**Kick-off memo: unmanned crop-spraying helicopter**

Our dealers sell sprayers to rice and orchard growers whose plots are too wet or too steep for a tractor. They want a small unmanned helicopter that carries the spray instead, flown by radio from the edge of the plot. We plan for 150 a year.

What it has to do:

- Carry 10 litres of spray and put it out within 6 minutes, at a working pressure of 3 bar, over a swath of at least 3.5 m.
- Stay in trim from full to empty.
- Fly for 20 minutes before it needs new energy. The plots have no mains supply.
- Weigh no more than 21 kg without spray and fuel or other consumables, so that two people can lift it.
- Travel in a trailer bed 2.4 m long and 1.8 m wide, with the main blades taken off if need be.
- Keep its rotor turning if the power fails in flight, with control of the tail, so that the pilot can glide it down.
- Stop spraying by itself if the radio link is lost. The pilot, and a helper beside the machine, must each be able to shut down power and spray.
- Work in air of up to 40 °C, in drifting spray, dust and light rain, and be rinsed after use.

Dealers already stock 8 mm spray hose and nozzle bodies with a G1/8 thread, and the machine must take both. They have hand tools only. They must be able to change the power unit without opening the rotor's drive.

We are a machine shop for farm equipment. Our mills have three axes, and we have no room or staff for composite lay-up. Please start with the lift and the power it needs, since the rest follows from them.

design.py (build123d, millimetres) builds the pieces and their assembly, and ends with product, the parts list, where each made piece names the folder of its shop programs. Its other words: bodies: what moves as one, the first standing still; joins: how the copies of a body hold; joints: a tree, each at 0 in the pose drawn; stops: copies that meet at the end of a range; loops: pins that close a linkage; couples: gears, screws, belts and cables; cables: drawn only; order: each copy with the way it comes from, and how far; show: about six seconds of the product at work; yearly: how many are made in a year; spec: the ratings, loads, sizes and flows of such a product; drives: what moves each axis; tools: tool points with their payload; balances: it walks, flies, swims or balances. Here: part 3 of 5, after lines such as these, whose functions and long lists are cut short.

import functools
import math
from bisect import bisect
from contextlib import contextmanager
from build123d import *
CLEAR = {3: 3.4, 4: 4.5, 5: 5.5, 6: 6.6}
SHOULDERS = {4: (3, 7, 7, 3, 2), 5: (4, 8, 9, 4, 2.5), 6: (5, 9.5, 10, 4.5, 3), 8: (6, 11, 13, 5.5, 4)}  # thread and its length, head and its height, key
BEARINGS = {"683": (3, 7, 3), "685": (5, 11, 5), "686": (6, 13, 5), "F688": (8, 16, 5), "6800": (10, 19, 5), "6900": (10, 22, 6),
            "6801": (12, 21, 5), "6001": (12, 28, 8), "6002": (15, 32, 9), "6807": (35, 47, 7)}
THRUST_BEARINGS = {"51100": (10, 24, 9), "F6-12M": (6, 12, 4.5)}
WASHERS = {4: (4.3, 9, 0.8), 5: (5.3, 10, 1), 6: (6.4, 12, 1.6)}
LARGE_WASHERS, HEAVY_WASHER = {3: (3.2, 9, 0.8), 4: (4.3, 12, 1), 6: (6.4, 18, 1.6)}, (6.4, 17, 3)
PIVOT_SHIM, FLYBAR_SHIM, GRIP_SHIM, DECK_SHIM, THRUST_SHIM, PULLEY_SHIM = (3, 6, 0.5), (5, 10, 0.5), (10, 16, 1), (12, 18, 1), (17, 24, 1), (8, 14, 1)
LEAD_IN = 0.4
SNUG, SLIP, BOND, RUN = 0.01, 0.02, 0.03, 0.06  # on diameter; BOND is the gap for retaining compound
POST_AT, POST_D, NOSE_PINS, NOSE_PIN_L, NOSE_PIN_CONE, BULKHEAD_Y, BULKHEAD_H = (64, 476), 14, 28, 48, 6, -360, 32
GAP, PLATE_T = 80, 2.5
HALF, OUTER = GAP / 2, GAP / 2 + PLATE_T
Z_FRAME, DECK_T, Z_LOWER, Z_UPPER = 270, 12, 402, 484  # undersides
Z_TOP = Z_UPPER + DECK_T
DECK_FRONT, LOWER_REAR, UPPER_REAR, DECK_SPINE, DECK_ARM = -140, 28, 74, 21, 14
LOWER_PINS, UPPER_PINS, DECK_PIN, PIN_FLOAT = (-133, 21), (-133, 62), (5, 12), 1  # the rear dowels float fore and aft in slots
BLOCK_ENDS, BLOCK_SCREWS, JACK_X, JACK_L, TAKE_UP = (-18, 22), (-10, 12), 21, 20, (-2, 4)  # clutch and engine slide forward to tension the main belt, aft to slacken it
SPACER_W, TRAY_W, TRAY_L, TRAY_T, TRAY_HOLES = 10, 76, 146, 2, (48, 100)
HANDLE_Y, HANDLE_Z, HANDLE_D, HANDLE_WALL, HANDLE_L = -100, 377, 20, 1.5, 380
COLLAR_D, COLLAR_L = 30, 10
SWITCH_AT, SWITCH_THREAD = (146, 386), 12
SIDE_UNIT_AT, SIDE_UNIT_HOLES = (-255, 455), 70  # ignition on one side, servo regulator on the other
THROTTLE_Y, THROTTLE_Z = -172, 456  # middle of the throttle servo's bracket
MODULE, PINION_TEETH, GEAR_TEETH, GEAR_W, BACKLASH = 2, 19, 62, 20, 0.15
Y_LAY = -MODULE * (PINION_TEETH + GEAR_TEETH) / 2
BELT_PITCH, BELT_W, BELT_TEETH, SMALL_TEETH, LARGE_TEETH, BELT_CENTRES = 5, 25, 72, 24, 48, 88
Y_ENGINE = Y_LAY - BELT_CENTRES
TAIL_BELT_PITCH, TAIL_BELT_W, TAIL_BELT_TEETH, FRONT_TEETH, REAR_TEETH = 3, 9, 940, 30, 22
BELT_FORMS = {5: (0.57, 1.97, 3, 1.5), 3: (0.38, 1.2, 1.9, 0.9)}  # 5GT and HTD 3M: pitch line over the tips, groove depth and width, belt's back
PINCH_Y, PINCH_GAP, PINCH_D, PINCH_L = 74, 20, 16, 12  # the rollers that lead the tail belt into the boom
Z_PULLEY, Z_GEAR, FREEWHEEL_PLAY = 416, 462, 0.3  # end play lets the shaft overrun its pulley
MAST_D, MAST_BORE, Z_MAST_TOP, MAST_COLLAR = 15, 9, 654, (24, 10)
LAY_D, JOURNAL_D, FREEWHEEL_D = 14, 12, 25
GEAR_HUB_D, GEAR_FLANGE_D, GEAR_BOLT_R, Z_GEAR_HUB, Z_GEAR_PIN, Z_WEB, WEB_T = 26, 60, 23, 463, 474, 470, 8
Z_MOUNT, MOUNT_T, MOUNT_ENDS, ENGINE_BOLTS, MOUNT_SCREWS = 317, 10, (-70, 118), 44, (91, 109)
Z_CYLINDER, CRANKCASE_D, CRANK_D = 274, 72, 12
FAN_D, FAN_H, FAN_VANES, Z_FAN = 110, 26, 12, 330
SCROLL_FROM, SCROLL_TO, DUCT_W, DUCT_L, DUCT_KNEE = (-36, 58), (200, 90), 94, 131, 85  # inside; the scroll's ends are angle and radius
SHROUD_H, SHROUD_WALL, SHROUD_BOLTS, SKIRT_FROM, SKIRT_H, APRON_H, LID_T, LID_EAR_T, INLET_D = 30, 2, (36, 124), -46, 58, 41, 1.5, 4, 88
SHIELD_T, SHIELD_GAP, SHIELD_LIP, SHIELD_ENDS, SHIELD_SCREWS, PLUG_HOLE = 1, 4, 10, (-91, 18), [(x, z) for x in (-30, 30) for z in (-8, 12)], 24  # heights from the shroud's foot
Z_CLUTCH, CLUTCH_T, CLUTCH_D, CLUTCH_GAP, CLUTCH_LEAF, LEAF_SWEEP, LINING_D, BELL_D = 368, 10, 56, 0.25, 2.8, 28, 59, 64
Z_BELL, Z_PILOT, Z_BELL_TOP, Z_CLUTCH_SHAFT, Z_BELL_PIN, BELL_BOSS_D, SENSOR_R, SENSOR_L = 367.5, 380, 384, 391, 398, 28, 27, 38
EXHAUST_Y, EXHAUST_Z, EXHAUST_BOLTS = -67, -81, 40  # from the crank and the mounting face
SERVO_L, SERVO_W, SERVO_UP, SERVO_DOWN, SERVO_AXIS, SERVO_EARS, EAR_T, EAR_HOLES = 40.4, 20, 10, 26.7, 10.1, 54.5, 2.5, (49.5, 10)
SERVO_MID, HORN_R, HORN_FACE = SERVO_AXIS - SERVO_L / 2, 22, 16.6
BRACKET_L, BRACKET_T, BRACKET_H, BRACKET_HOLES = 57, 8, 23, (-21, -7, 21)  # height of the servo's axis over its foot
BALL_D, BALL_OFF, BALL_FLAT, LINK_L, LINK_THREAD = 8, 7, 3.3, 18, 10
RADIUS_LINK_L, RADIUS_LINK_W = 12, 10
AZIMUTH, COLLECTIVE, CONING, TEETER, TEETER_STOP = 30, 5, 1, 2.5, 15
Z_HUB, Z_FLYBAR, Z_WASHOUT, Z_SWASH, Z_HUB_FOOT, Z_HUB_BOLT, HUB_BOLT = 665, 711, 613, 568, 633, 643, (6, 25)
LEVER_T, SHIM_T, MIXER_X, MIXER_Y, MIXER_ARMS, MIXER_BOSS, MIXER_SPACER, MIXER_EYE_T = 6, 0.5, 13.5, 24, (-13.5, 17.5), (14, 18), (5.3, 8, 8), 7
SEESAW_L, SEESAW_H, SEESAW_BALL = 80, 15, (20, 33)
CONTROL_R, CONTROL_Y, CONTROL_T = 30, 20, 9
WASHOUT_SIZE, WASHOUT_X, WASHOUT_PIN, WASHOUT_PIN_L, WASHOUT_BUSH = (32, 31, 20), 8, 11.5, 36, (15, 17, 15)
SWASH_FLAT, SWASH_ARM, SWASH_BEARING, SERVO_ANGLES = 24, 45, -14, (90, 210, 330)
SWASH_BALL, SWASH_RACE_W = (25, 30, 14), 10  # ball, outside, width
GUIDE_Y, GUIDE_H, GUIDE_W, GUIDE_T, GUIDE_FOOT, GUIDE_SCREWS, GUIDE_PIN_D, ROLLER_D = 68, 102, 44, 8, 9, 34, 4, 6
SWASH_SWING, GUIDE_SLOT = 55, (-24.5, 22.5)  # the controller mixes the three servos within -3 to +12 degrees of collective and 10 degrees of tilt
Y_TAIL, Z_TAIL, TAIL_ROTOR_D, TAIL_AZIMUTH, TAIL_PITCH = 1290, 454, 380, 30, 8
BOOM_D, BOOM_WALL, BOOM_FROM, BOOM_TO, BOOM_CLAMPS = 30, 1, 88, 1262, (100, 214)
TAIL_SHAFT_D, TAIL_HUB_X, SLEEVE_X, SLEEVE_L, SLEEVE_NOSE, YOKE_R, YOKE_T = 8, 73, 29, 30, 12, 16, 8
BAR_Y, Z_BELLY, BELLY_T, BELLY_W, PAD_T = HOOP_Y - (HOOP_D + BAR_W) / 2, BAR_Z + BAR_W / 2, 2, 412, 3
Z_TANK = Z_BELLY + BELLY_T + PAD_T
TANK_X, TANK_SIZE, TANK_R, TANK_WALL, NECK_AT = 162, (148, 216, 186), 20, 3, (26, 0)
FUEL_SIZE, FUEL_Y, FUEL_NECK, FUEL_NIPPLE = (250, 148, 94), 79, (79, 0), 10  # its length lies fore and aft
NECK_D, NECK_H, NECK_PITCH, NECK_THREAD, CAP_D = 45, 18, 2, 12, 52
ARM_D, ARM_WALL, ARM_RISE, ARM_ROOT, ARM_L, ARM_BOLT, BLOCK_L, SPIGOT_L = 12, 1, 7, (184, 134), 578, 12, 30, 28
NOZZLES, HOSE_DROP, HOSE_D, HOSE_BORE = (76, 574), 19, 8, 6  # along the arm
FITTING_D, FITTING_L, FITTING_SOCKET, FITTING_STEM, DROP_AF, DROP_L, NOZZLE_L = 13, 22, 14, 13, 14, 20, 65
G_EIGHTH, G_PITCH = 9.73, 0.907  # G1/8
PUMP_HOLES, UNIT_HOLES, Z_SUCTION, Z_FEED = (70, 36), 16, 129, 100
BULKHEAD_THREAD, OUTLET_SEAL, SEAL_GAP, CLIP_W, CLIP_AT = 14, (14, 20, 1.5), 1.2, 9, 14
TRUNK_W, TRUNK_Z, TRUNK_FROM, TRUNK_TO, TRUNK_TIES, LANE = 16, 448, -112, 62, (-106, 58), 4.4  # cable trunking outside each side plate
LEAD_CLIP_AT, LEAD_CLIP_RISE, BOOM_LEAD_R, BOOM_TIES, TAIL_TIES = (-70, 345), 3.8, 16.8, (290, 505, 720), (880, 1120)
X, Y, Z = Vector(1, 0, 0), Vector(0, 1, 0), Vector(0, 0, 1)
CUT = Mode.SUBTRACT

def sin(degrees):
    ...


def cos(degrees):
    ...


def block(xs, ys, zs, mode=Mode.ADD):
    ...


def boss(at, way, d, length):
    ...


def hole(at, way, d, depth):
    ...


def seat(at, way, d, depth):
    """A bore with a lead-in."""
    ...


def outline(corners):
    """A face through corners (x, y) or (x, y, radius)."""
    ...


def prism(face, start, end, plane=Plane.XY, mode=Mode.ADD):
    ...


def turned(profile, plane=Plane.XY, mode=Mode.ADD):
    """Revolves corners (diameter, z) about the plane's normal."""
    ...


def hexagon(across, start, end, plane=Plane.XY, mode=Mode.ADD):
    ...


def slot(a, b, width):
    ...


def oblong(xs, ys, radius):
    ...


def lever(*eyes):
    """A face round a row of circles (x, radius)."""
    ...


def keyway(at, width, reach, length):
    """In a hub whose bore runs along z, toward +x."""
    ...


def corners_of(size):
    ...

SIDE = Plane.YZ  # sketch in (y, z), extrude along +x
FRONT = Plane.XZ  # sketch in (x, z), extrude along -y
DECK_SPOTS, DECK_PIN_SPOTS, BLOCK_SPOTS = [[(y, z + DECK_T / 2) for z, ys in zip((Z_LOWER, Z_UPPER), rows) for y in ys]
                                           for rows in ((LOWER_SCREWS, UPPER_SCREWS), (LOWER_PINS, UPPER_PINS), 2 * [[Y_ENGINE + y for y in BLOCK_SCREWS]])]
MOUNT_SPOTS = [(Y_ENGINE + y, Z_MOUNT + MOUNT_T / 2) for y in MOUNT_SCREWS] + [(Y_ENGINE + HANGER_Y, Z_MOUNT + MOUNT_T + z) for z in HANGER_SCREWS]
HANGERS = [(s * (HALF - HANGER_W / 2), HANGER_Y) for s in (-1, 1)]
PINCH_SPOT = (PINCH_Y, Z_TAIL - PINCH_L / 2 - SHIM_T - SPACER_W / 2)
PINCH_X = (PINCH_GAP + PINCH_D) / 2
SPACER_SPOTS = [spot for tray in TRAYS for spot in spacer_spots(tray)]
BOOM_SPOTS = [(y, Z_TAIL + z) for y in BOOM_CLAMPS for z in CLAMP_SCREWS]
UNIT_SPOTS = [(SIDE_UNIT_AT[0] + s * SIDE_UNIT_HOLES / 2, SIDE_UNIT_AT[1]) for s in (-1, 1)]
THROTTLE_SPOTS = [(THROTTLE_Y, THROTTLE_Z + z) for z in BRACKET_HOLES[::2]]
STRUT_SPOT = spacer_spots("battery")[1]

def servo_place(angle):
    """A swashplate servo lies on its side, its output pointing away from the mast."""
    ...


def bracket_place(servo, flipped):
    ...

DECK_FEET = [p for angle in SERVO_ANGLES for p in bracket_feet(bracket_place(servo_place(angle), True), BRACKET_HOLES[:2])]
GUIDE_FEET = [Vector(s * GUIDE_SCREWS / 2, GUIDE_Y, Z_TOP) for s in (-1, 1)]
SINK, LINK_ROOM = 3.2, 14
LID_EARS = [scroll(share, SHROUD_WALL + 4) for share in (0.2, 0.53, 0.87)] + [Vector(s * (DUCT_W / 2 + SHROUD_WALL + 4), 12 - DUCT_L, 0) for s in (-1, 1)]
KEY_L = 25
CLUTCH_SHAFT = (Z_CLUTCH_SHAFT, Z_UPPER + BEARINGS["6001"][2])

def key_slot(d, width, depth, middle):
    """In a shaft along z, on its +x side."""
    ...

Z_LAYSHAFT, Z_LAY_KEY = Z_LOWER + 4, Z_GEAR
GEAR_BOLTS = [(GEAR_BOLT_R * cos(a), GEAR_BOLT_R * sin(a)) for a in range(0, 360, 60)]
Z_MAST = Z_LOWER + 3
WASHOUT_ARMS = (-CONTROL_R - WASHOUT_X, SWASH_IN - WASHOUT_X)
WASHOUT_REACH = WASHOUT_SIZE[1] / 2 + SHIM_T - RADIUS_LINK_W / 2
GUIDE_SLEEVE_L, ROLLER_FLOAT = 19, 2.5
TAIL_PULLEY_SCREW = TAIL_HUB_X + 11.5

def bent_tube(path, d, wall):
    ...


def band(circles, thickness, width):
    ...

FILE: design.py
def cable_tie(d, *held):
    """Round a tube and what lies on it (x, y, radius); its head is on +x."""
    with BuildPart() as tie:
        add(band([(0, 0, d / 2), *held], 1, 2.5))
        block((d / 2, d / 2 + 3.6), (-2.5, 2.5), (-2.35, 2.35))
    return tie.part


def make_hose_tie():
    return cable_tie(ARM_D, (0, -(ARM_D + HOSE_D) / 2, HOSE_D / 2))


def make_boom_tie():  # over the antenna's lead and the tail servo's
    return cable_tie(BOOM_D, (0, BOOM_LEAD_R, 1.8), (0, 0, BOOM_D / 2), (-BOOM_LEAD_R, 0, 1.8))


def make_tail_tie():
    return cable_tie(BOOM_D, (-BOOM_LEAD_R, 0, 1.8))


def make_trunk_tie():  # round the trunking and through the side plate
    half = TRUNK_W / 2
    with BuildPart() as tie:
        add(band([(-half - PLATE_T, -half, 0), (half, -half, 0), (half, half, 0), (-half - PLATE_T, half, 0)], 1, 2.5))
        block((half, half + 3.6), (-2.5, 2.5), (-2.35, 2.35))
    return tie.part


def make_trunking():  # along z, with its lid on
    with BuildPart() as trunking:
        for half, radius, mode in ((TRUNK_W / 2, 1.2, Mode.ADD), (TRUNK_W / 2 - 1, 0.3, CUT)):
            prism(oblong((-half, half), (-half, half), radius), TRUNK_FROM, TRUNK_TO, mode=mode)
    return trunking.part


def make_lead_clip():  # its lead runs along x
    with BuildPart() as clip:
        prism(oblong((-7, 7), (-7, 7), 2), 0, 1.2)
        prism(outline([(-3.4, 0), (3.4, 0), (3.4, LEAD_CLIP_RISE + 3.4, 3), (-3.4, LEAD_CLIP_RISE + 3.4, 3)]), -3, 3, SIDE)
        hole((-3, 0, LEAD_CLIP_RISE), X, 4.4, 6)
    return clip.part


# Bought: ball links and servos

def make_link_ball():
    with BuildPart() as ball:
        Sphere(BALL_D / 2)
        turned([(0, -BALL_OFF), (5.6, -BALL_OFF), (5.6, 0.8 - BALL_OFF), (4, 2.4 - BALL_OFF), (4, 0), (0, 0)])
        hole((0, 0, BALL_FLAT), Z, BALL_D, BALL_D)
        hole((0, 0, -BALL_OFF), Z, 2.55, BALL_OFF + BALL_FLAT)
    return ball.part


def make_link_eye():
    with BuildPart() as eye:
        boss((0, 0, -1.6), Z, BALL_D + 3, 3.2)
        turned([(0, 4), (3, 4), (5.5, 8), (5.5, LINK_L), (0, LINK_L)], SIDE)
        Sphere(BALL_D / 2 + 0.02, mode=CUT)
        hole((LINK_L, 0, 0), -X, 3, LINK_THREAD)
    return eye.part


def make_swash_race():
    with BuildPart() as race:
        Cylinder(SWASH_BALL[1] / 2, SWASH_RACE_W)
        Sphere(SWASH_BALL[0] / 2 + 0.02, mode=CUT)
    return race.part


def make_swash_ball():
    with BuildPart() as ball:
        Sphere(SWASH_BALL[0] / 2)
        Box(SWASH_BALL[1], SWASH_BALL[1], SWASH_BALL[2], mode=Mode.INTERSECT)
        Cylinder(WASHOUT_BUSH[1] / 2, SWASH_BALL[1], mode=CUT)
    return ball.part


SERVO_LEAD, SPLINE_TOP = Vector(SERVO_AXIS - SERVO_L, 0, 5 - SERVO_DOWN), HORN_FACE - 1.4
SERVO_HOLES = [(SERVO_MID + x, y, EAR_T) for x, y in corners_of(EAR_HOLES)]


def make_servo_case():  # standard size, 40 x 20
    with BuildPart() as case:
        prism(oblong((SERVO_AXIS - SERVO_L, SERVO_AXIS), (-SERVO_W / 2, SERVO_W / 2), 1.5), -SERVO_DOWN, SERVO_UP)
        prism(oblong((SERVO_MID - SERVO_EARS / 2, SERVO_MID + SERVO_EARS / 2), (-9, 9), 1.5), 0, EAR_T)
        boss((0, 0, SERVO_UP), Z, 13, 1.5)
        hole((0, 0, 4), Z, 5.95, SERVO_UP)
        for at in SERVO_HOLES:
            hole(at, -Z, 4.2, EAR_T)
    return case.part


def make_servo_output():  # 25-tooth spline
    with BuildPart() as output:
        boss((0, 0, 4), Z, 5.9, SPLINE_TOP - 4)
        hole((0, 0, SPLINE_TOP), -Z, 3, 8)
    return output.part


def make_servo_arm():
    with BuildPart() as arm:
        prism(lever((0, 4.5), (HORN_R, 2.8)), HORN_FACE - 4, HORN_FACE)
        hole((0, 0, SPLINE_TOP), -Z, 5.9, 4)
        hole((0, 0, HORN_FACE), -Z, 3.2, 4)
        hole((HORN_R, 0, HORN_FACE), -Z, 2.5, 4)
    return arm.part


# Bought: engine and belt drives

CYLINDER = Z_CYLINDER - Z_MOUNT
SPINDLE_AT = Vector(OUTER + BRACKET_H, THROTTLE_Y - BRACKET_T / 2 - HORN_FACE - Y_ENGINE, CYLINDER)
CRANK_END, CRANK_KEY = Z_PILOT + BEARINGS["6801"][2] - 0.5 - Z_MOUNT, Z_CLUTCH - 5 - Z_MOUNT
PLUG_AT, PICKUP_AT, FUEL_INLET = Vector(0, -165, CYLINDER), Vector(-46, 0, -14), Vector(SPINDLE_AT.X + 14, 26, CYLINDER)


def make_engine():  # origin on the crank in the mounting face
    with BuildPart() as engine:
        turned([(0, -100), (56, -100), (68, -94), (68, -74), (CRANKCASE_D, -72), (CRANKCASE_D, -26), (60, -20), (60, -14), (CRANKCASE_D + 2, -12), (CRANKCASE_D + 2, 0), (0, 0)])
        boss((0, -20, CYLINDER), -Y, 58, 108)
        for y in range(50, 128, 7):
            prism(oblong((-45, 45), (EXHAUST_Z, 2 * CYLINDER - EXHAUST_Z), 14), y, y + 2, FRONT)
        turned([(0, 128), (19, 128), (19, 136), (14, 138), (14, -PLUG_AT.Y), (0, -PLUG_AT.Y)], Plane((0, 0, CYLINDER), X, -Y))  # spark plug and cap
        prism(oblong((-28, 28), (EXHAUST_Y - 13, EXHAUST_Y + 13), 6), EXHAUST_Z, CYLINDER)
        prism(oblong((-16, 16), (CYLINDER - 16, CYLINDER + 16), 4), 25, 94, SIDE)  # reed block and carburettor
        turned([(0, 94), (42, 94), (46, 96), (46, 114), (38, 118), (0, 118)], Plane((0, 0, CYLINDER), Y, X))  # air filter
        boss(FUEL_INLET, -Y, 4, 12)
        boss(PICKUP_AT, X, 9, 18)  # ignition pickup
        boss((-30, 0, -86), -X, 7, 14)  # the starter's cord and grip
        prism(slot((-20, -86), (20, -86), 11), -54, -44, SIDE)
        hole((0, 0, 0), -Z, 20.05, 30)
        hole(SPINDLE_AT, Y, 6.05, 30)
        hole((0, EXHAUST_Y, EXHAUST_Z), Z, 18, 10)
        for x, y in corners_of((ENGINE_BOLTS, ENGINE_BOLTS)):
            hole((x, y, 0), -Z, 5, 12)
        for s in (-1, 1):
            hole((s * EXHAUST_BOLTS / 2, EXHAUST_Y, EXHAUST_Z), Z, 5, 12)
    return engine.part


def make_crankshaft():
    with BuildPart() as crank:
        turned([(0, -30), (20, -30), (20, Z_FAN - Z_MOUNT), (CRANK_D - SLIP, Z_FAN - Z_MOUNT), (CRANK_D - SLIP, CRANK_END - LEAD_IN), (CRANK_D - 1, CRANK_END), (0, CRANK_END)])
        key_slot(CRANK_D, 4, 2.5, CRANK_KEY)
        hole((0, 0, CRANK_END), -Z, 6, 16)
    return crank.part


def make_throttle_spindle():
    with BuildPart() as spindle:
        boss((0, 0, 0), -Z, 6, 30)
        prism(lever((0, 5), (HORN_R, 3.2)), -4, 0)
        hole((HORN_R, 0, 0), -Z, 2.5, 4)
    return spindle.part


def make_muffler():  # origin in the exhaust port's face
    can, outlet = Vector(0, -99, -6), Vector(0, -99, -57)
    with BuildPart() as muffler:
        prism(oblong((-28, 28), (-13, 13), 6), -8, 0)
        prism(outline([(11, -8), (11, -36, 22), (can.Y + 30, -36, 20), (can.Y + 6, -20), (can.Y + 16, -2), (can.Y + 36, -14, 8), (-11, -14), (-11, -8)]), -12, 12, SIDE)
        turned([(0, -55), (36, -55), (48, -49), (48, 49), (36, 55), (0, 55)], Plane(can, Y, X))
        boss(can, -Z, 20, 40)
        turned([(0, 21), (26, 19), (38, 9), (38, -7), (28, -16), (16, -19), (0, -19)], Plane(outlet))
        hole((0, 0, 0), -Z, 18, 22)
        hole(outlet - Z * 19, Z, 12, 30)
        for s in (-1, 1):
            hole((s * EXHAUST_BOLTS / 2, 0, 0), -Z, CLEAR[5], 8)
    return muffler.part


def make_speed_sensor():  # origin in the deck's underside
    with BuildPart() as sensor:
        boss((0, 0, Z_BELL_TOP + 1.5 - Z_LOWER), Z, 8, SENSOR_L)
        hexagon(13, -4, 0)
    return sensor.part


def tip_radius(pitch, teeth):
    return pitch * teeth / math.pi / 2 - BELT_FORMS[pitch][0]


def toothed(pitch, teeth, start, end):
    """The rim of a round-tooth pulley."""
    tip, (_, depth, width, _) = tip_radius(pitch, teeth), BELT_FORMS[pitch]
    with BuildSketch() as plan:
        Circle(tip)
        with PolarLocations(tip, teeth):
            SlotOverall(2 * depth, width, mode=CUT)
    prism(plan.sketch.face(), start, end)


PULLEY_W, TAIL_PULLEY_W, PULLEY_HUB, REAR_HUB = BELT_W + 5, TAIL_BELT_W + 2, (24, 8), 16
Z_FRONT_PULLEY, FRONT_HUB = Z_PULLEY + PULLEY_W, 28

def make_clutch_pulley():
    with BuildPart() as pulley:
        toothed(BELT_PITCH, SMALL_TEETH, 0, PULLEY_W)
        for z in (0, PULLEY_W - 1.5):
            boss((0, 0, z), Z, 43, 1.5)
        boss((0, 0, PULLEY_W), Z, *PULLEY_HUB)
        hole((0, 0, 0), Z, JOURNAL_D + SLIP, PULLEY_W + PULLEY_HUB[1])
        keyway(0, 4, JOURNAL_D / 2 + 1.8, PULLEY_W + PULLEY_HUB[1])
        hole((0, 0, PULLEY_W + PULLEY_HUB[1] / 2), -X, 4, PULLEY_HUB[0])
    return pulley.part


def make_freewheel_pulley():
    with BuildPart() as pulley:
        toothed(BELT_PITCH, LARGE_TEETH, 0, PULLEY_W)
        for start, end in ((0, 12), (PULLEY_W - 12, PULLEY_W)):
            turned([(42, start), (64, start), (64, end), (42, end)], mode=CUT)
        seat((0, 0, 0), Z, FREEWHEEL_D, PULLEY_W)
    return pulley.part


def make_front_pulley():
    middle = Z_TAIL - Z_FRONT_PULLEY
    with BuildPart() as pulley:
        toothed(TAIL_BELT_PITCH, FRONT_TEETH, middle - TAIL_PULLEY_W / 2, middle + TAIL_PULLEY_W / 2)
        for s in (-1, 1):
            boss((0, 0, middle + s * TAIL_PULLEY_W / 2), Z * s, 32, 1)
            boss((0, 0, middle + s * TAIL_PULLEY_W / 2), Z * s, FRONT_HUB, middle - TAIL_PULLEY_W / 2)
        hole((0, 0, 0), Z, LAY_D + SLIP, Z_GEAR - Z_FRONT_PULLEY)
        keyway(0, 5, LAY_D / 2 + 2.3, Z_GEAR - Z_FRONT_PULLEY)
    return pulley.part


def make_rear_pulley():
    with BuildPart() as pulley:
        toothed(TAIL_BELT_PITCH, REAR_TEETH, -TAIL_PULLEY_W / 2, TAIL_PULLEY_W / 2)
        for s in (-1, 1):
            boss((0, 0, s * TAIL_PULLEY_W / 2), Z * s, 24, 1)
        boss((0, 0, TAIL_PULLEY_W / 2), Z, REAR_HUB, REAR_HUB - TAIL_PULLEY_W / 2)
        hole((0, 0, -REAR_HUB), Z, TAIL_SHAFT_D + SLIP, 2 * REAR_HUB)
        hole((0, 0, TAIL_PULLEY_SCREW - TAIL_HUB_X), Y, 4, REAR_HUB)
    return pulley.part


def make_main_belt():
    return band([(0, 0, tip_radius(BELT_PITCH, LARGE_TEETH)), (0, -BELT_CENTRES, tip_radius(BELT_PITCH, SMALL_TEETH))], BELT_FORMS[BELT_PITCH][3], BELT_W)


def make_tail_belt():
    back, lead, span = BELT_FORMS[TAIL_BELT_PITCH][3], PINCH_Y - Y_LAY, Y_TAIL - Y_LAY
    front, rear = [tip_radius(TAIL_BELT_PITCH, teeth) + back / 2 + 0.02 for teeth in (FRONT_TEETH, REAR_TEETH)]
    across = lambda x, y, z, twist: Plane((x, y, z), (cos(twist), 0, sin(twist)), Y) * Face.make_rect(back, TAIL_BELT_W)
    twisted = lambda s, t: across(s * ((PINCH_GAP - back) / 2 - 0.02) * (1 - t), lead + (span - lead) * t, s * rear * t, 90 * t)
    with BuildPart() as belt:
        for s in (-1, 1):
            loft([across(s * front, 0, 0, 0), twisted(s, 0)])
            loft([twisted(s, k / 4) for k in range(5)])
        revolve(across(-front, 0, 0, 0), Axis.Z, 180)
        revolve(twisted(-1, 1), Axis((0, span, 0), X), 180)
    return belt.part


# Bought: spray gear

def socket(at, way):
    """The leg of a push-in fitting for 8 mm hose."""
    turned([(0, 0), (FITTING_D, 0), (FITTING_D, FITTING_L - 2), (FITTING_D - 2, FITTING_L - 2), (FITTING_D - 2, FITTING_L), (0, FITTING_L)], Plane(Vector(at), z_dir=way))


def socket_bore(at, way):
    hole(Vector(at) - way * 2.5, way, HOSE_BORE - 1, FITTING_L)
    hole(Vector(at) + way * FITTING_L, -way, HOSE_D, FITTING_SOCKET)


def fitting(legs, thread=G_EIGHTH, across=12, neck=FITTING_STEM, length=6):
    """Its legs lie along x, its threaded stem points down."""
    with BuildPart() as part:
        boss((0, 0, FITTING_D / 2 - 1), -Z, FITTING_D - 1.5, neck + FITTING_D / 2 - 1)
        hexagon(across, -neck, 5 - neck, Plane.XY.rotated((0, 0, 30)))
        boss((0, 0, -neck), -Z, thread, length)
        for way in legs:
            socket((0, 0, 0), way)
        hole((0, 0, 0), -Z, HOSE_BORE - 0.5, neck + length)
        for way in legs:
            socket_bore((0, 0, 0), way)
    return part.part


def make_push_in_tee():
    return fitting((X, -X))


def make_push_in_elbow():
    return fitting((X,))


OUTLET_NECK = Z_TANK - SEAL_GAP - Z_SUCTION


def make_tank_outlet():
    return fitting((X,), BULKHEAD_THREAD, 19, OUTLET_NECK, 11)


def make_tank_cap():  # origin on the neck's mouth
    with BuildPart() as cap:
        turned([(NECK_D, -15), (CAP_D, -15), (CAP_D, 1), (CAP_D - 3, 2.5), (0, 2.5), (0, 0), (NECK_D, 0)])
        with Locations((0, 0, -4)):
            with PolarLocations(CAP_D / 2 + 0.6, 24):
                Cylinder(1.6, 16, mode=CUT)
        hole((0, 0, 0), Z, 1.5, 3)  # vent
    return cap.part


def make_fuel_cap():  # an expanding stopper above the fuel's level; its breather lets air in and out
    depth, bore = FUEL_SIZE[2] + NECK_H - TANK_WALL - 3, NECK_D - 2 * TANK_WALL
    with BuildPart() as cap:
        turned([(0, -14), (bore - 2, -14), (bore + 0.4, -12), (bore + 0.4, -2), (bore - 0.2, -1), (bore - 0.2, 0), (NECK_D, 0), (NECK_D, 2), (NECK_D - 2, 3), (0, 3)])
        boss((-FUEL_NIPPLE, 0, 3), Z, 7, 3)  # its clamp screw
        boss((FUEL_NIPPLE, 0, 0), Z, 14, 14)  # filler
        boss((0, FUEL_NIPPLE + 4, 0), Z, 7, 9)  # breather
        hole((0, FUEL_NIPPLE + 4, 9), -Z, 2, 23)
        boss((0, -FUEL_NIPPLE - 2, 12), -Z, 5, depth)
        boss((0, -FUEL_NIPPLE - 2, -depth), Z, 11, 18)  # weighted pickup
        hole((0, -FUEL_NIPPLE - 2, 12), -Z, 2.5, depth + 12)
    return cap.part


def make_nozzle_body():  # with its anti-drip valve, bayonet cap and 110 degree fan tip
    with BuildPart() as body:
        turned([(0, 0), (19, 0), (19, -8), (22, -10), (22, -28), (18, -30), (18, -34), (27, -35), (28, -48), (20, -56), (11, -58), (9, -NOZZLE_L), (0, -NOZZLE_L)])
        turned([(0, -14), (14, -14), (16, -10), (16, 13), (25, 14), (25, 29), (21, 32), (0, 32)], Plane((0, 0, -19), Y, X))
        prism(slot((-15, 0), (15, 0), 5), -46, -36)
        hole((0, 0, 0), -Z, G_EIGHTH, 8)
        hole((0, 0, 0), -Z, 4, NOZZLE_L - 3)
        hole((0, 0, 0), -Z, 1.2, NOZZLE_L)
    return body.part


PUMP_PORTS = [Vector(x, 0, -46) for x in (42, 60)]
PUMP_LEAD = Vector(-50, 0, -28)


def make_pump():  # origin in its foot, which lies under the plate
    with BuildPart() as pump:
        prism(oblong((-41, 41), (-23, 23), 4), -6, 0)
        block((-24, 24), (-10, 10), (-14, -6))
        turned([(0, PUMP_LEAD.X), (14, PUMP_LEAD.X), (16, -46), (38, -46), (42, -43), (42, 31), (0, 31)], Plane((0, 0, PUMP_LEAD.Z), Y, X))
        prism(oblong((-23, 23), (-52, -5), 9), 31, 71, SIDE)
        for at in PUMP_PORTS:
            socket(at, -Z)
        for at in PUMP_PORTS:
            socket_bore(at, -Z)
        hole(PUMP_PORTS[0] + Vector(-6, 0, 3), X, 8, PUMP_PORTS[1].X - PUMP_PORTS[0].X + 12)
        for x, y in corners_of(PUMP_HOLES):
            hole((x, y, 0), -Z, 3, 7.5)
    return pump.part


VALVE_PORT, STRAINER_PORT = Vector(0, 13, Z_FEED - Z_BELLY), Vector(0, 15, Z_SUCTION - Z_BELLY)
VALVE_LEAD = Vector(18, 0, -18)


def ports(port):
    """Two G1/8 ports in line along y, and two M3 holes in the top."""
    for s in (-1, 1):
        hole((0, s * port.Y, port.Z), -Y * s, G_EIGHTH, 8)
        hole((s * UNIT_HOLES / 2, 0, 0), -Z, 3, 7)
    hole(port, -Y, HOSE_BORE, 2 * port.Y)


def make_valve():
    with BuildPart() as valve:
        prism(oblong((-14, 14), (-VALVE_PORT.Y, VALVE_PORT.Y), 2), VALVE_PORT.Z - 12, VALVE_PORT.Z + 10)
        boss((0, 0, 0), -Z, 16, -VALVE_PORT.Z)
        prism(oblong((-14, 14), (-11, 11), 4), -32, 0)
        boss(VALVE_LEAD, -X, 7, 5)
        ports(VALVE_PORT)
    return valve.part


def make_strainer():  # with its bowl and drain cock
    with BuildPart() as strainer:
        prism(oblong((-15, 15), (-STRAINER_PORT.Y, STRAINER_PORT.Y), 4), -28, 0)
        turned([(0, -28), (30, -28), (30, -36), (27, -37), (26, -72), (17, -78), (17, -104), (20, -105), (20, -116), (12, -118), (12, -123), (0, -123)])
        ports(STRAINER_PORT)
    return strainer.part


def hose_path(start, corners, end):
    """From the floor of one socket (place, direction, run to the first corner) to that of the next; each corner is rounded as widely as its legs allow."""
    (a, out, lead), (b, back, tail) = start, end
    points = [a + out * (FITTING_L - lead), a + out * (FITTING_L + lead), *map(Vector, corners), b + back * (FITTING_L + tail), b + back * (FITTING_L - tail)]
    edges, last = [], a + out * (FITTING_L - FITTING_SOCKET)
    for before, corner, after in zip(points, points[1:], points[2:]):
        reach = 0.49 * min((before - corner).length, (after - corner).length)
        way_in, way_out = (corner - before).normalized(), (after - corner).normalized()
        edges += [Edge.make_line(last, corner - way_in * reach), Edge.make_tangent_arc(corner - way_in * reach, way_in, corner + way_out * reach)]
        last = corner + way_out * reach
    return Wire([*edges, Edge.make_line(last, b + back * (FITTING_L - FITTING_SOCKET))])


def hose(*route):
    return bent_tube(hose_path(*route), HOSE_D, (HOSE_D - HOSE_BORE) / 2)


# Bought: electrics

def rounded_case(size, radius):
    with BuildPart() as case:
        block((-size[0] / 2, size[0] / 2), (-size[1] / 2, size[1] / 2), (0, size[2]))
        fillet(case.edges().filter_by(Axis.Y), radius)
    return case.part


def side_unit(size):
    with BuildPart() as unit:
        prism(oblong((-size[0] / 2, size[0] / 2), (-size[1] / 2, size[1] / 2), 3), 0, size[2])
        prism(slot((-SIDE_UNIT_HOLES / 2, 0), (SIDE_UNIT_HOLES / 2, 0), 10), 0, 2)
        for s in (-1, 1):
            hole((s * SIDE_UNIT_HOLES / 2, 0, 0), Z, CLEAR[3], 2)
    return unit.part


def make_antenna():
    with BuildPart() as antenna:
        turned([(0, -7), (5, -7), (5, 0), (11, 0), (11, 6), (7, 8), (7, 46), (48, 50), (50, 58), (40, 64), (0, 66)])
    return antenna.part


SWITCH_PIVOT, SWITCH_THROW = 7.8, 26
SWITCH_TAGS = [Vector(x, 0, -28) for x in (-9.5, 0)]


def make_switch_case():
    with BuildPart() as case:
        block((-14.5, 14.5), (-8.75, 8.75), (-20, 0))
        boss((0, 0, 0), Z, SWITCH_THREAD, 12)
        hole((0, 0, SWITCH_PIVOT), Z, 8.7, 12)
        with Locations((0, 0, SWITCH_PIVOT)):
            Sphere(4.34, mode=CUT)
        for tag in SWITCH_TAGS:
            block((tag.X - 0.4, tag.X + 0.4), (-3.15, 3.15), (tag.Z, -20))
    return case.part


def make_switch_lever():
    with BuildPart() as part:
        Sphere(4.32)
        turned([(0, 0), (3.6, 0), (4.8, 13.5), (3.6, 15), (0, 15.5)])
    return part.part


# Putting it together: each copy's place and body, in the order of assembly
# Threads in metal without a lock nut go in with medium threadlocker, dowels with retaining compound, G1/8 threads with PTFE tape.

PLACES, BODIES, STEPS, JOINS, JOINTS, LOOPS, STANDARD = {}, {"frame": []}, [[]], [], [], [], {}


def at(point, z_dir=Z, x_dir=None):
    return Location(Plane(origin=Vector(point), x_dir=x_dir, z_dir=z_dir))


def spot(place, *point):
    return (place * Pos(*point)).position


def heading(place, way):
    return spot(place, Vector(way)) - place.position


def listed(vector):
    return [round(v, 4) + 0.0 for v in Vector(vector)]


def put(name, place, body="frame"):
    PLACES.setdefault(name, []).append(place)
    BODIES.setdefault(body, []).append(f"{name}-{len(PLACES[name])}")
    return BODIES[body][-1]


def step(copies, way, travel):
    STEPS[-1].append({"put": copies, "from": listed(Vector(way).normalized()), "travel": travel} if STEPS[-1] else {"put": copies})


def fit(name, place, way=Z, travel=20, body="frame", **joins):
    """One copy that comes from way, as the piece sees it; joins: press="Hub-1" and the like."""
    copy = put(name, place, body)
    step([copy], heading(place, way), travel)
    join(copy, **joins)
    return copy


def join(copy, **joins):
    JOINS.extend([copy, other, kind] for kind, others in joins.items() for other in ([others] if isinstance(others, str) else others))


def lay(name, place, how, **joins):
    copy = put(name, place)
    STEPS[-1].append({"put": [copy], "in_place": how})
    join(copy, **joins)
    return copy


@contextmanager
def aside(name, way, travel):
    STEPS.append([])
    yield
    steps = STEPS.pop()
    STEPS[-1].append({"group": name, "steps": steps})
    step([f"@{name}"], way, travel)


def standard(name, bought, **more):
    STANDARD[name] = {"bought": bought, **more}
    return name


def screws(kind, d, length, places, body="frame", travel=0):
    name = standard(f"{kind} screw M{d}x{length}", {"Cap": "ISO4762", "Button": "ISO7380", "Set": "ISO4026"}[kind] + f" M{d}x{length}", finish="blackened steel")
    step([put(name, place, body) for place in places], heading(places[0], Z), travel or length + 2)


def nuts(d, places, body="frame"):
    name = standard(f"Lock nut M{d}", f"ISO10511 M{d}")
    step([put(name, place, body) for place in places], heading(places[0], Z), 14)


def flipped(place, z):
    return place * Location((0, 0, z), (180, 0, 0))


def shim(size, place, travel, body, way=Z):
    name = standard("Shim {}x{}x{}".format(*size), "shim ring {} x {} x {}, steel, DIN 988".format(*size), material="steel", finish="steel")
    return fit(name, place, way, travel, body)


def large_washer(d, place, body="frame", travel=55):
    _, outside, thickness = LARGE_WASHERS[d]
    return fit(standard(f"Large washer M{d}", f"large or penny washer ISO7093 M{d}, {outside} x {thickness}, zinc steel", material="steel", finish="zinc steel"), place, Z, travel, body)


def washers(d, places, body="frame"):
    """Gives their upper faces."""
    step([put(standard(f"Washer M{d}", f"ISO7089 M{d}"), place, body) for place in places], heading(places[0], Z), 14)
    return [place * Pos(0, 0, WASHERS[d][2]) for place in places]


def fitted_bolt(d, length, face, through, body):
    """A shoulder screw in reamed holes; its shoulder ends just short of the far face, so that the nut clamps what lies between."""
    m, head = SHOULDERS[d][0], washers(d, [face], body)[0] if length >= through else face
    nut_face = flipped(face, -through)
    fit(f"Shoulder screw {d}x{length}", head * Pos(0, 0, -length), Z, length + SHOULDERS[d][1] + 2, body)
    nuts(m, washers(m, [nut_face], body), body)


def pin(size, place, travel, body="frame", **joins):
    return fit(standard("Dowel {}x{}".format(*size), "ISO2338 {}x{}".format(*size)), place, Z, travel, body, **joins)


def key(width, place, body):
    return fit(standard(f"Key {width}", f"parallel key {width} x {width} x {KEY_L}, round ends", material="steel C45", finish="steel"), place, X, 10, body)


def bearing(name, place, way, travel, inner, outer, **joins):
    """Both rings; the joins are the outer ring's."""
    bought = "{} ball bearing {}-2RS, {} x {} x {}".format("deep-groove" if name.isdigit() else "flanged", name, *BEARINGS[name])
    rings = [put(standard(f"Bearing {name} {ring}", bought, material="bearing steel 100Cr6", finish="steel"), place, body) for ring, body in (("inner", inner), ("outer", outer))]
    step(rings, heading(place, way), travel)
    join(rings[1], **joins)
    return rings[0]


def thrust_bearing(name, place, travel, inner, outer):
    bought = "caged thrust bearing {}, {} x {} x {}".format(name, *THRUST_BEARINGS[name])
    step([put(standard(f"Thrust bearing {name} {half}", bought, material="bearing steel 100Cr6", finish="ground steel"), place, body)
          for half, body in (("housing washer", outer), ("shaft washer", inner))], heading(place, Z), travel)


def joint(name, kind, on, point, axis, **more):
    """It moves the body of the same name."""
    JOINTS.append({"name": name, "type": kind, "on": on, "moves": name, "at": listed(point), "axis": listed(axis), **more})


def pivot_screw(place, body):
    """Through two 683 bearings and a shim, into the face at the origin."""
    screws("Cap", 3, 12, [place * Pos(0, 0, SHIM_T + LEVER_T)], body)


def pivot_bearings(place, way, inner, outer, housing):
    for z in (0, LEVER_T / 2)[::round(way.Z)]:
        bearing("683", place * Pos(0, 0, SHIM_T + z), way, 10, inner, outer, glue=housing)


def ball_link(face, toward, body, rod_body, travel):
    """A rod end whose ball stands on the face."""
    ball = face * Pos(0, 0, BALL_OFF)
    way, axis = (toward - ball.position).normalized(), heading(face, Z)
    eye = put("Link eye", at(ball.position, axis - way * axis.dot(way), way), rod_body)
    step([eye, put("Link ball", ball, body)], -way, travel)


def ball_screw(face, body):
    screws("Cap", 2.5, 16, [face * Pos(0, 0, BALL_OFF + BALL_FLAT)], body)


def threaded_rod(start, way, length, body):
    return fit(standard(f"Rod M3x{length}", f"ROD M3x{length}"), at(start, -way), -Z, length + 2, body)


def push_rod(name, first, second, way=None, screwed=2):
    """Between two faces (place, body); its first ball is a joint, its second closes a loop."""
    a, b = [spot(face, 0, 0, BALL_OFF) for face, _ in (first, second)]
    span, along = (b - a).length, (b - a).normalized()
    length = 5 * round((span - 20) / 5)
    with aside(name, way or heading(first[0], Z) + heading(second[0], Z), 25):
        threaded_rod(a + along * (span - length) / 2, along, length, name)
        ball_link(first[0], b, first[1], name, 14)
        ball_link(second[0], a, second[1], name, 14)
    for face, body in (first, second)[:screwed]:
        ball_screw(face, body)
    joint(name, "ball", first[1], a, heading(first[0], Z))
    LOOPS.append({"between": [name, second[1]], "type": "ball", "at": listed(b), "axis": listed(heading(second[0], Z))})


def radius_rod(name, hinge, carrier, face, body, way):
    """A link that swings on a shoulder screw and ends in a ball."""
    middle, end = spot(hinge, 0, 0, RADIUS_LINK_W / 2), spot(face, 0, 0, BALL_OFF)
    along, axis = (end - middle).normalized(), heading(hinge, Z)
    with aside(name, way, 25):
        fit("Radius link", at(middle, axis, along), body=name)
        threaded_rod(middle + along * 6, along, round((end - middle).length) - 15, name)
        ball_link(face, middle, body, name, 14)
    fit(f"Shoulder screw 4x{RADIUS_LINK_W}", hinge, Z, 19, carrier)
    joint(name, "hinge", carrier, middle, axis)
    LOOPS.append({"between": [name, body], "type": "ball", "at": listed(end), "axis": listed(heading(face, Z))})


DRIVES = []


def servo(name, place, bracket, turn, swing, way):
    """A servo on its bracket; gives the face of its arm."""
    with aside(f"{name} unit", way, 45):
        fit("Servo bracket", bracket)
        halves = [put("Servo case", place), put("Servo output", place * Rot(0, 0, turn), name)]
        step(halves, heading(place, Z), 30)
        screws("Cap", 3, 10, [place * Pos(hole_at) for hole_at in SERVO_HOLES])
        fit("Servo arm", place * Rot(0, 0, turn), Z, 10, name, press=halves[1])
        screws("Button", 3, 8, [place * Pos(0, 0, HORN_FACE)], name)
    joint(name, "hinge", "frame", spot(place, 0, 0, SERVO_UP), heading(place, Z), range=swing)
    DRIVES.append({"joint": name, "by": halves, "rated": 1.6, "peak": 3.2, "speed": 460})
    return place * Rot(0, 0, turn) * Pos(HORN_R, 0, HORN_FACE), name


def deck_screws(feet):
    screws("Cap", 3, 16, [at((p.X, p.Y, Z_UPPER + SINK), -Z) for p in feet])


def clutch_block(place):
    """With its bearing and its two jack screws."""
    housing = fit("Clutch block", place)
    bearing("6001", place * Pos(0, 0, DECK_T - BEARINGS["6001"][2]), Z, 12, "clutch", "frame", press=housing)
    screws("Set", 4, JACK_L, [place * at((s * JACK_X, DECK_FRONT - Y_ENGINE - JACK_L, DECK_T / 2), -Y) for s in (-1, 1)], travel=50)


def deck_pins(housing, ys, z):
    for s in (-1, 1):
        for y in ys:
            pin(DECK_PIN, at((s * (OUTER - DECK_PIN[1]), y, z + DECK_T / 2), X * s), 12, press=housing)


def drive_train():
    lay_shaft, clutch = Location((0, Y_LAY, 0), (0, 0, 90 - 180 / PINION_TEETH - (AZIMUTH + 90) * GEAR_TEETH / PINION_TEETH)), Pos(0, Y_ENGINE, 0)
    seats = ((HEAD_TURN, "6002", "main rotor"), (lay_shaft, "6001", "layshaft"))
    lower = fit("Lower deck", Pos(0, 0, Z_LOWER))
    deck_pins(lower, LOWER_PINS, Z_LOWER)
    for axis, name, body in seats:
        bearing(name, axis * Pos(0, 0, Z_LOWER + DECK_T - BEARINGS[name][2]), Z, 12, body, "frame", press=lower)
    with aside("clutch", -Y, 30):
        clutch_block(clutch * Pos(0, 0, Z_LOWER))
        fit("Speed sensor", Pos(0, Y_ENGINE - SENSOR_R, Z_LOWER), -Z, 25)
        with aside("clutch bell", -Z, 95):
            bell = fit("Clutch bell", clutch * Pos(0, 0, Z_BELL), body="clutch")
            fit("Clutch lining", clutch * Pos(0, 0, Z_CLUTCH), -Z, 15, "clutch", glue=bell)
            for s in (-1, 1):
                fit(standard("Magnet", "MAGNET 4x2"), clutch * Pos(s * SENSOR_R, 0, Z_BELL_TOP - 2), Z, 25, "clutch", glue=bell)
            spindle = fit("Clutch shaft", clutch * Pos(0, 0, CLUTCH_SHAFT[0]), Z, 18, "clutch")
            pin((4, 20), clutch * at((0, -10, Z_BELL_PIN), Y), 45, "clutch", press=spindle)
        for z in (Z_PULLEY - 2, Z_PULLEY - 1):
            shim(DECK_SHIM, clutch * Pos(0, 0, z), 82, "clutch")
        key(4, clutch * Pos(JOURNAL_D / 2 - 2.5, 0, Z_PULLEY + PULLEY_W / 2), "clutch")
        fit("Clutch pulley", clutch * Pos(0, 0, Z_PULLEY), Z, 80, "clutch")
        screws("Set", 4, 6, [clutch * at((-JOURNAL_D / 2 - 6, 0, Z_FRONT_PULLEY + PULLEY_HUB[1] / 2), -X)], "clutch")
    lay("Main belt", Pos(0, Y_LAY, Z_PULLEY + PULLEY_W / 2), "wound")  # the slack loop goes round the flanged pulley; the plain one then slides into it
    with aside("layshaft", Z, 90):
        spindle = fit("Layshaft", lay_shaft * Pos(0, 0, Z_LAYSHAFT), body="layshaft")
        fit("Freewheel pulley", lay_shaft * Pos(0, 0, Z_PULLEY), Z, 80, "layshaft")
        key(5, lay_shaft * Pos(LAY_D / 2 - 3, 0, Z_LAY_KEY), "layshaft")
        fit("Front pulley", lay_shaft * Pos(0, 0, Z_FRONT_PULLEY), Z, 50, "layshaft")
        fit("Pinion", lay_shaft * Pos(0, 0, Z_GEAR), Z, 34, "layshaft")
        for z in (Z_UPPER - 2, Z_UPPER - 1):
            shim(DECK_SHIM, lay_shaft * Pos(0, 0, z), 14, "layshaft")
    with aside("mast", Z, 90):
        mast = fit("Mast", HEAD_TURN * Pos(0, 0, Z_MAST), body="main rotor")
        fit("Gear hub", HEAD_TURN * Pos(0, 0, Z_GEAR_HUB), -Z, 82, "main rotor")
        pin((5, 24), HEAD_TURN * at((0, -12, Z_GEAR_PIN), Y), 45, "main rotor", press=mast)
        fit("Main gear", HEAD_TURN * Pos(0, 0, Z_GEAR), Z, 195, "main rotor")
        screws("Button", 4, 16, washers(4, [HEAD_TURN * Pos(x, y, Z_WEB + WEB_T) for x, y in GEAR_BOLTS], "main rotor"), "main rotor")
        collar = HEAD_TURN * Pos(0, 0, Z_LOWER + DECK_T)
        fit("Mast collar", collar, -Z, 25, "main rotor")
        screws("Set", 4, 4, [collar * at((MAST_D / 2 + 4, 0, MAST_COLLAR[1] / 2), X)], "main rotor")
    lay("Tail belt", Pos(0, Y_LAY, Z_TAIL), "wound")  # the slack loop drops over mast and gears onto its pulley; clamps and boom are slid over it later
    with aside("upper deck", Z, 175):
        upper = fit("Upper deck", Pos(0, 0, Z_UPPER))
        deck_pins(upper, UPPER_PINS, Z_UPPER)
        for axis, name, body in seats:
            bearing(name, axis * Pos(0, 0, Z_UPPER), -Z, 12, body, "frame", press=upper)
        horns = [servo(name, servo_place(angle), bracket_place(servo_place(angle), True), 0, [-SWASH_SWING, SWASH_SWING], Z) for name, angle in zip(SWASH_SERVOS, SERVO_ANGLES)]
        deck_screws(DECK_FEET)
    with aside("upper clutch block", Z, 20):
        clutch_block(clutch * Location((0, 0, Z_TOP), (0, 180, 0)))
    joint("main rotor", "hinge", "frame", (0, 0, Z_UPPER), -Z)
    joint("layshaft", "hinge", "frame", (0, Y_LAY, Z_UPPER), -Z)
    joint("clutch", "hinge", "frame", (0, Y_ENGINE, Z_UPPER), -Z)
    return horns


def engine():
    """It goes in from the front and up into the bell, and with the spray tanks unstrapped it comes out the same way after eight screws."""
    on_crank = lambda z: Pos(0, Y_ENGINE, z)
    with aside("engine", -Y, 200):
        step([put("Engine", ENGINE), put("Crankshaft", ENGINE, "clutch"), put("Throttle spindle", THROTTLE, "throttle")], Z, 0)
        with aside("engine mount", Z, 75):
            fit("Engine mount", ENGINE)
            for x, y in HANGERS:
                fit("Engine hanger", ENGINE * Pos(x, y, MOUNT_T))
            screws("Button", 5, 20, [ENGINE * at((x, y, 0), -Z) for x, y in HANGERS])
        screws("Cap", 5, 16, [ENGINE * Pos(x, y, MOUNT_T - 5.2) for x, y in corners_of((ENGINE_BOLTS, ENGINE_BOLTS))])
        shroud = ENGINE * Pos(0, 0, MOUNT_T)
        fit("Fan shroud", shroud, Z, 150)
        screws("Button", 3, 10, [shroud * Pos(x, y, SHROUD_WALL) for x, y in corners_of(SHROUD_BOLTS)])
        feet = [shroud * at((x, -DUCT_L - SHROUD_WALL, z), -Y) for x, z in SHIELD_SCREWS]
        step([put("Shield spacer", foot) for foot in feet], -Y, 60)
        fit("Heat shield", shroud, -Y, 45)
        screws("Button", 3, 12, [foot * Pos(0, 0, SHIELD_GAP + SHIELD_T) for foot in feet])
        nuts(3, [flipped(foot, -SHROUD_WALL) for foot in feet])
        key(4, ENGINE * Pos(CRANK_D / 2 - 2.5, 0, CRANK_KEY), "clutch")
        fit("Fan", on_crank(Z_FAN), Z, 70, "clutch")
        fit("Shroud lid", shroud * Pos(0, 0, SHROUD_H), Z, 42)
        ears = [shroud * Pos(p + Z * (SHROUD_H + LID_T)) for p in LID_EARS]
        for ear, p in zip(ears, LID_EARS):
            step([put("Lock nut M3", flipped(ear, -LID_T - LID_EAR_T))], p, 60)
        screws("Button", 3, 12, ears)
        fit("Clutch rotor", on_crank(Z_CLUTCH), Z, 30, "clutch")
        for z in (Z_PILOT - 2, Z_PILOT - 1):
            shim(DECK_SHIM, on_crank(z), 20, "clutch")
        bearing("6801", on_crank(Z_PILOT), Z, 18, "clutch", "clutch")
        nose = on_crank(Z_PILOT + BEARINGS["6801"][2])
        large_washer(6, nose, "clutch")
        screws("Button", 6, 16, [nose * Pos(0, 0, LARGE_WASHERS[6][2])], "clutch")
        port = ENGINE * Pos(0, EXHAUST_Y, EXHAUST_Z)
        fit("Muffler", port, -Z, 30)
        screws("Cap", 5, 16, [port * at((s * EXHAUST_BOLTS / 2, 0, -8), -Z) for s in (-1, 1)])
    STEPS[-1][-1] = {"put": ["@engine"], "path": [[0, 0, -ENGINE_DROP], [0, -320, 0]]}
    for s in (-1, 1):
        slot_screws(s, MOUNT_SPOTS, 5)
    joint("throttle", "hinge", "frame", THROTTLE.position, -Y)
    push_rod("throttle rod", (THROTTLE_SERVO * Rot(0, 0, 90) * Pos(HORN_R, 0, HORN_FACE), "throttle servo"), (THROTTLE * Pos(HORN_R, 0, 0), "throttle"))


def plate_screws(side, spots, length=12, stand=0):
    screws("Button", 4, length, [at((side * (OUTER + stand), y, z), X * side) for y, z in spots])


def slot_screws(side, spots, d):
    screws("Button", d, 12, washers(d, [at((side * OUTER, y, z), X * side) for y, z in spots]))


def switch_place(side):
    return at((side * HALF, *SWITCH_AT), X * side, Z)


def side_plate(side):
    """With its post, switch and box; the one on +x carries the throttle servo."""
    out = X * side
    with aside(f"side plate {side + 2}", out, 90):
        plate = fit("Side plate", at((min(side * HALF, side * OUTER), 0, Z_FRAME), X, Y))
        duct = at((side * (OUTER + TRUNK_W / 2), 0, TRUNK_Z), Y, out)
        trunking = fit("Trunking", duct, X, 20, glue=plate)
        for y in TRUNK_TIES:
            lay("Trunk tie", duct * Pos(0, 0, y), "tied", tie=[trunking, plate])
        fit("Lead clip", at((side * OUTER, *LEAD_CLIP_AT), out, Z), glue=plate)
        fit("Canopy post", at((side * OUTER, *POST_AT), out))
        screws("Button", 4, 12, [at((side * HALF, *POST_AT), -out)])
        name, place = SWITCHES[side], switch_place(side)
        halves = [put("Switch case", place), put("Switch lever", place * Location((0, 0, SWITCH_PIVOT), (0, SWITCH_THROW / 2, 0)), name)]
        step(halves, -out, 32)
        fit("Switch nut", place * Pos(0, 0, PLATE_T), Z, 30)
        joint(name, "hinge", "frame", spot(place, 0, 0, SWITCH_PIVOT), heading(place, Y), range=[-SWITCH_THROW, 0], holds_by=halves)
        fit("Servo regulator" if side > 0 else "Ignition box", at((side * OUTER, *SIDE_UNIT_AT), out, Y))
        screws("Button", 3, 10, [at((side * HALF, y, z), -out) for y, z in UNIT_SPOTS])
        nuts(3, [at((side * (OUTER + 2), y, z), out) for y, z in UNIT_SPOTS])
        if side > 0:
            servo("throttle servo", THROTTLE_SERVO, bracket_place(THROTTLE_SERVO, False), 90, [-37, 37], X)
            screws("Button", 3, 10, [at((HALF, y, z), -X) for y, z in THROTTLE_SPOTS])


def pinch_rollers():
    width = BEARINGS["685"][2]
    with aside("pinch rollers", -Z, 30):
        fit("Roller bar", Pos(0, *PINCH_SPOT))
        for s, name in ((-1, "right belt roller"), (1, "left belt roller")):
            foot = Pos(s * PINCH_X, PINCH_Y, Z_TAIL - PINCH_L / 2)
            shim(FLYBAR_SHIM, foot * Pos(0, 0, -SHIM_T), 10, "frame")
            with aside(name, Z, 16):
                roller = fit("Belt roller", foot, body=name)
                for z in (0, width):
                    bearing("685", foot * Pos(0, 0, z), Z, 14, "frame", name, press=roller)
            screws("Button", 5, 20, [foot * Pos(0, 0, 2 * width)])
            joint(name, "hinge", "frame", foot.position, Z)

def frame():
    side_plate(-1)
    pinch_rollers()
    for y, z in SPACER_SPOTS:
        fit("Nose spacer" if (y, z) == SPACER_SPOTS[0] else "Frame spacer", Pos(0, y, z), X, 85)
    side_plate(1)
    clamps = [fit("Boom clamp", at((0, y, Z_TAIL), -Y, X), -Z, Y_TAIL) for y in BOOM_CLAMPS]
    for s in (-1, 1):
        plate_screws(s, DECK_SPOTS + BOOM_SPOTS + [PINCH_SPOT] + [p for p in SPACER_SPOTS if p != STRUT_SPOT])
        slot_screws(s, BLOCK_SPOTS, 4)
        fit("Canopy pin", at((s * NOSE_PINS / 2, SPACER_SPOTS[0][0] + SPACER_W / 2, SPACER_SPOTS[0][1]), -Y), Z, 15, press="Nose spacer-1")
    handle = fit("Cross tube", at((-HANDLE_L / 2, HANDLE_Y, HANDLE_Z), X), Z, 250)
    for s in (-1, 1):
        collar = at((s * OUTER, HANDLE_Y, HANDLE_Z), X * s, Z)
        fit("Tube collar", collar, Z, 150)
        screws("Set", 4, 5, [collar * at((HANDLE_D / 2 + 5, 0, COLLAR_L / 2), X)])
        fit("Tube plug", at((s * HANDLE_L / 2, HANDLE_Y, HANDLE_Z), X * s), Z, 14, press=handle)
    return clamps


SIDES = (("A", 0), ("B", 180))


def washout():
    """Its two arms cancel the collective for the paddles, and drive the swashplate's inner ring."""
    base, arms = HEAD_TURN * Pos(0, 0, Z_WASHOUT), {}
    flats = {side: HEAD_TURN * Rot(0, 0, turn) * at((SWASH_FLAT, 0, Z_SWASH), X) for side, turn in SIDES}
    with aside("washout", Z, 20):
        slider = fit("Washout base", base, body="washout")
        fit("Washout bush", base * Pos(0, 0, -WASHOUT_BUSH[2] / 2), Z, 20, "washout", press=slider)
        joint("washout", "slide", "main rotor", base.position, Z)
        for side, turn in SIDES:
            name, seat_face = f"washout arm {side}", base * Rot(0, 0, turn) * at((WASHOUT_X, -WASHOUT_SIZE[1] / 2, 0), -Y, X)
            arms[side] = seat_face * Pos(0, 0, SHIM_T)
            joint(name, "hinge", "washout", arms[side].position, heading(seat_face, Z))
            shim(PIVOT_SHIM, seat_face, 10, "washout")
            with aside(name, heading(seat_face, Z), 30):
                pivot_bearings(seat_face, -Z, "washout", name, fit("Washout arm", arms[side], body=name))
                radius_rod(f"radius rod {side}", flipped(arms[side] * Pos(WASHOUT_ARMS[1], 0, 0), -WASHOUT_REACH), name, flats[side], "swash tilt", heading(flats[side], Z))
            pivot_screw(seat_face, "washout")
    for flat in flats.values():
        ball_screw(flat, "swash tilt")
    return arms


def swashplate(horns):
    level, ring = Pos(0, 0, Z_SWASH), HEAD_TURN * Pos(0, 0, Z_SWASH)
    joint("swash lift", "slide", "main rotor", level.position, Z)
    joint("swash tilt", "ball", "swash lift", level.position, Z)
    joint("swash bearing", "hinge", "swash tilt", spot(level, 0, 0, SWASH_BEARING), Z)
    with aside("swashplate", Z, 105):
        inner = fit("Swash inner ring", ring, body="swash tilt")
        step([put("Swash race", ring, "swash tilt"), put("Swash ball", ring, "swash lift")], Z, 16)
        fit("Swash bush", ring * Pos(0, 0, -WASHOUT_BUSH[2] / 2), Z, 20, "swash lift", press="Swash ball-1")
        arms = washout()
        with aside("swash outer ring", -Z, 22):
            race = bearing("6807", level * Pos(0, 0, SWASH_BEARING), Z, 22, "swash tilt", "swash bearing", glue=fit("Swash outer ring", level, body="swash bearing"))
        join(inner, glue=["Swash race-1", race])
    faces = [level * Rot(0, 0, angle) * at((SWASH_ARM, 0, 0), X) for angle in SERVO_ANGLES]
    for horn, face in zip(horns, faces):
        push_rod(horn[1].replace("servo", "rod"), horn, (face, "swash bearing"), screwed=1 if face is faces[0] else 2)
    fit("Swash guide", at((0, GUIDE_Y, Z_TOP), -Y, X), -Z, 40)
    screws("Cap", 3, 16, [Pos(p + Z * GUIDE_FOOT) for p in GUIDE_FEET])
    pin_foot = faces[0] * Pos(0, 0, BALL_OFF + BALL_FLAT)
    with aside("guide pin", Y, 22):
        fit("Guide sleeve", pin_foot, body="swash bearing")
        fit("Guide roller", pin_foot * Pos(0, 0, ROLLER_FLOAT), Z, 20, "guide roller")
    screws("Cap", 2.5, 35, [pin_foot * Pos(0, 0, GUIDE_SLEEVE_L)], "swash bearing")
    joint("guide roller", "turn-slide", "swash bearing", (0, GUIDE_Y, Z_SWASH), Y)
    LOOPS.append({"between": ["frame", "guide roller"], "type": "slot", "at": [0, GUIDE_Y, Z_SWASH], "axis": [0, 1, 0], "along": [0, 0, 1]})
    return arms


TEETER_RANGE = [s * TEETER_STOP - TEETER for s in (-1, 1)]

# What the flybar's tilt does to the mixing levers, the blades and the paddles
MIXER_TURN = TEETER * SEESAW_BALL[1] / (MIXER_ARMS[1] - MIXER_ARMS[0])
CYCLIC = MIXER_TURN * MIXER_ARMS[0] / (MIXER_Y + SHIM_T + LEVER_T + BALL_OFF)
PADDLE_TURN = TEETER * (CONTROL_Y - BALL_OFF) / CONTROL_R


def grip_place(turn):
    return HEAD * Rot(0, 0, turn) * Rot(-COLLECTIVE - CYCLIC * cos(turn), 0, 0)
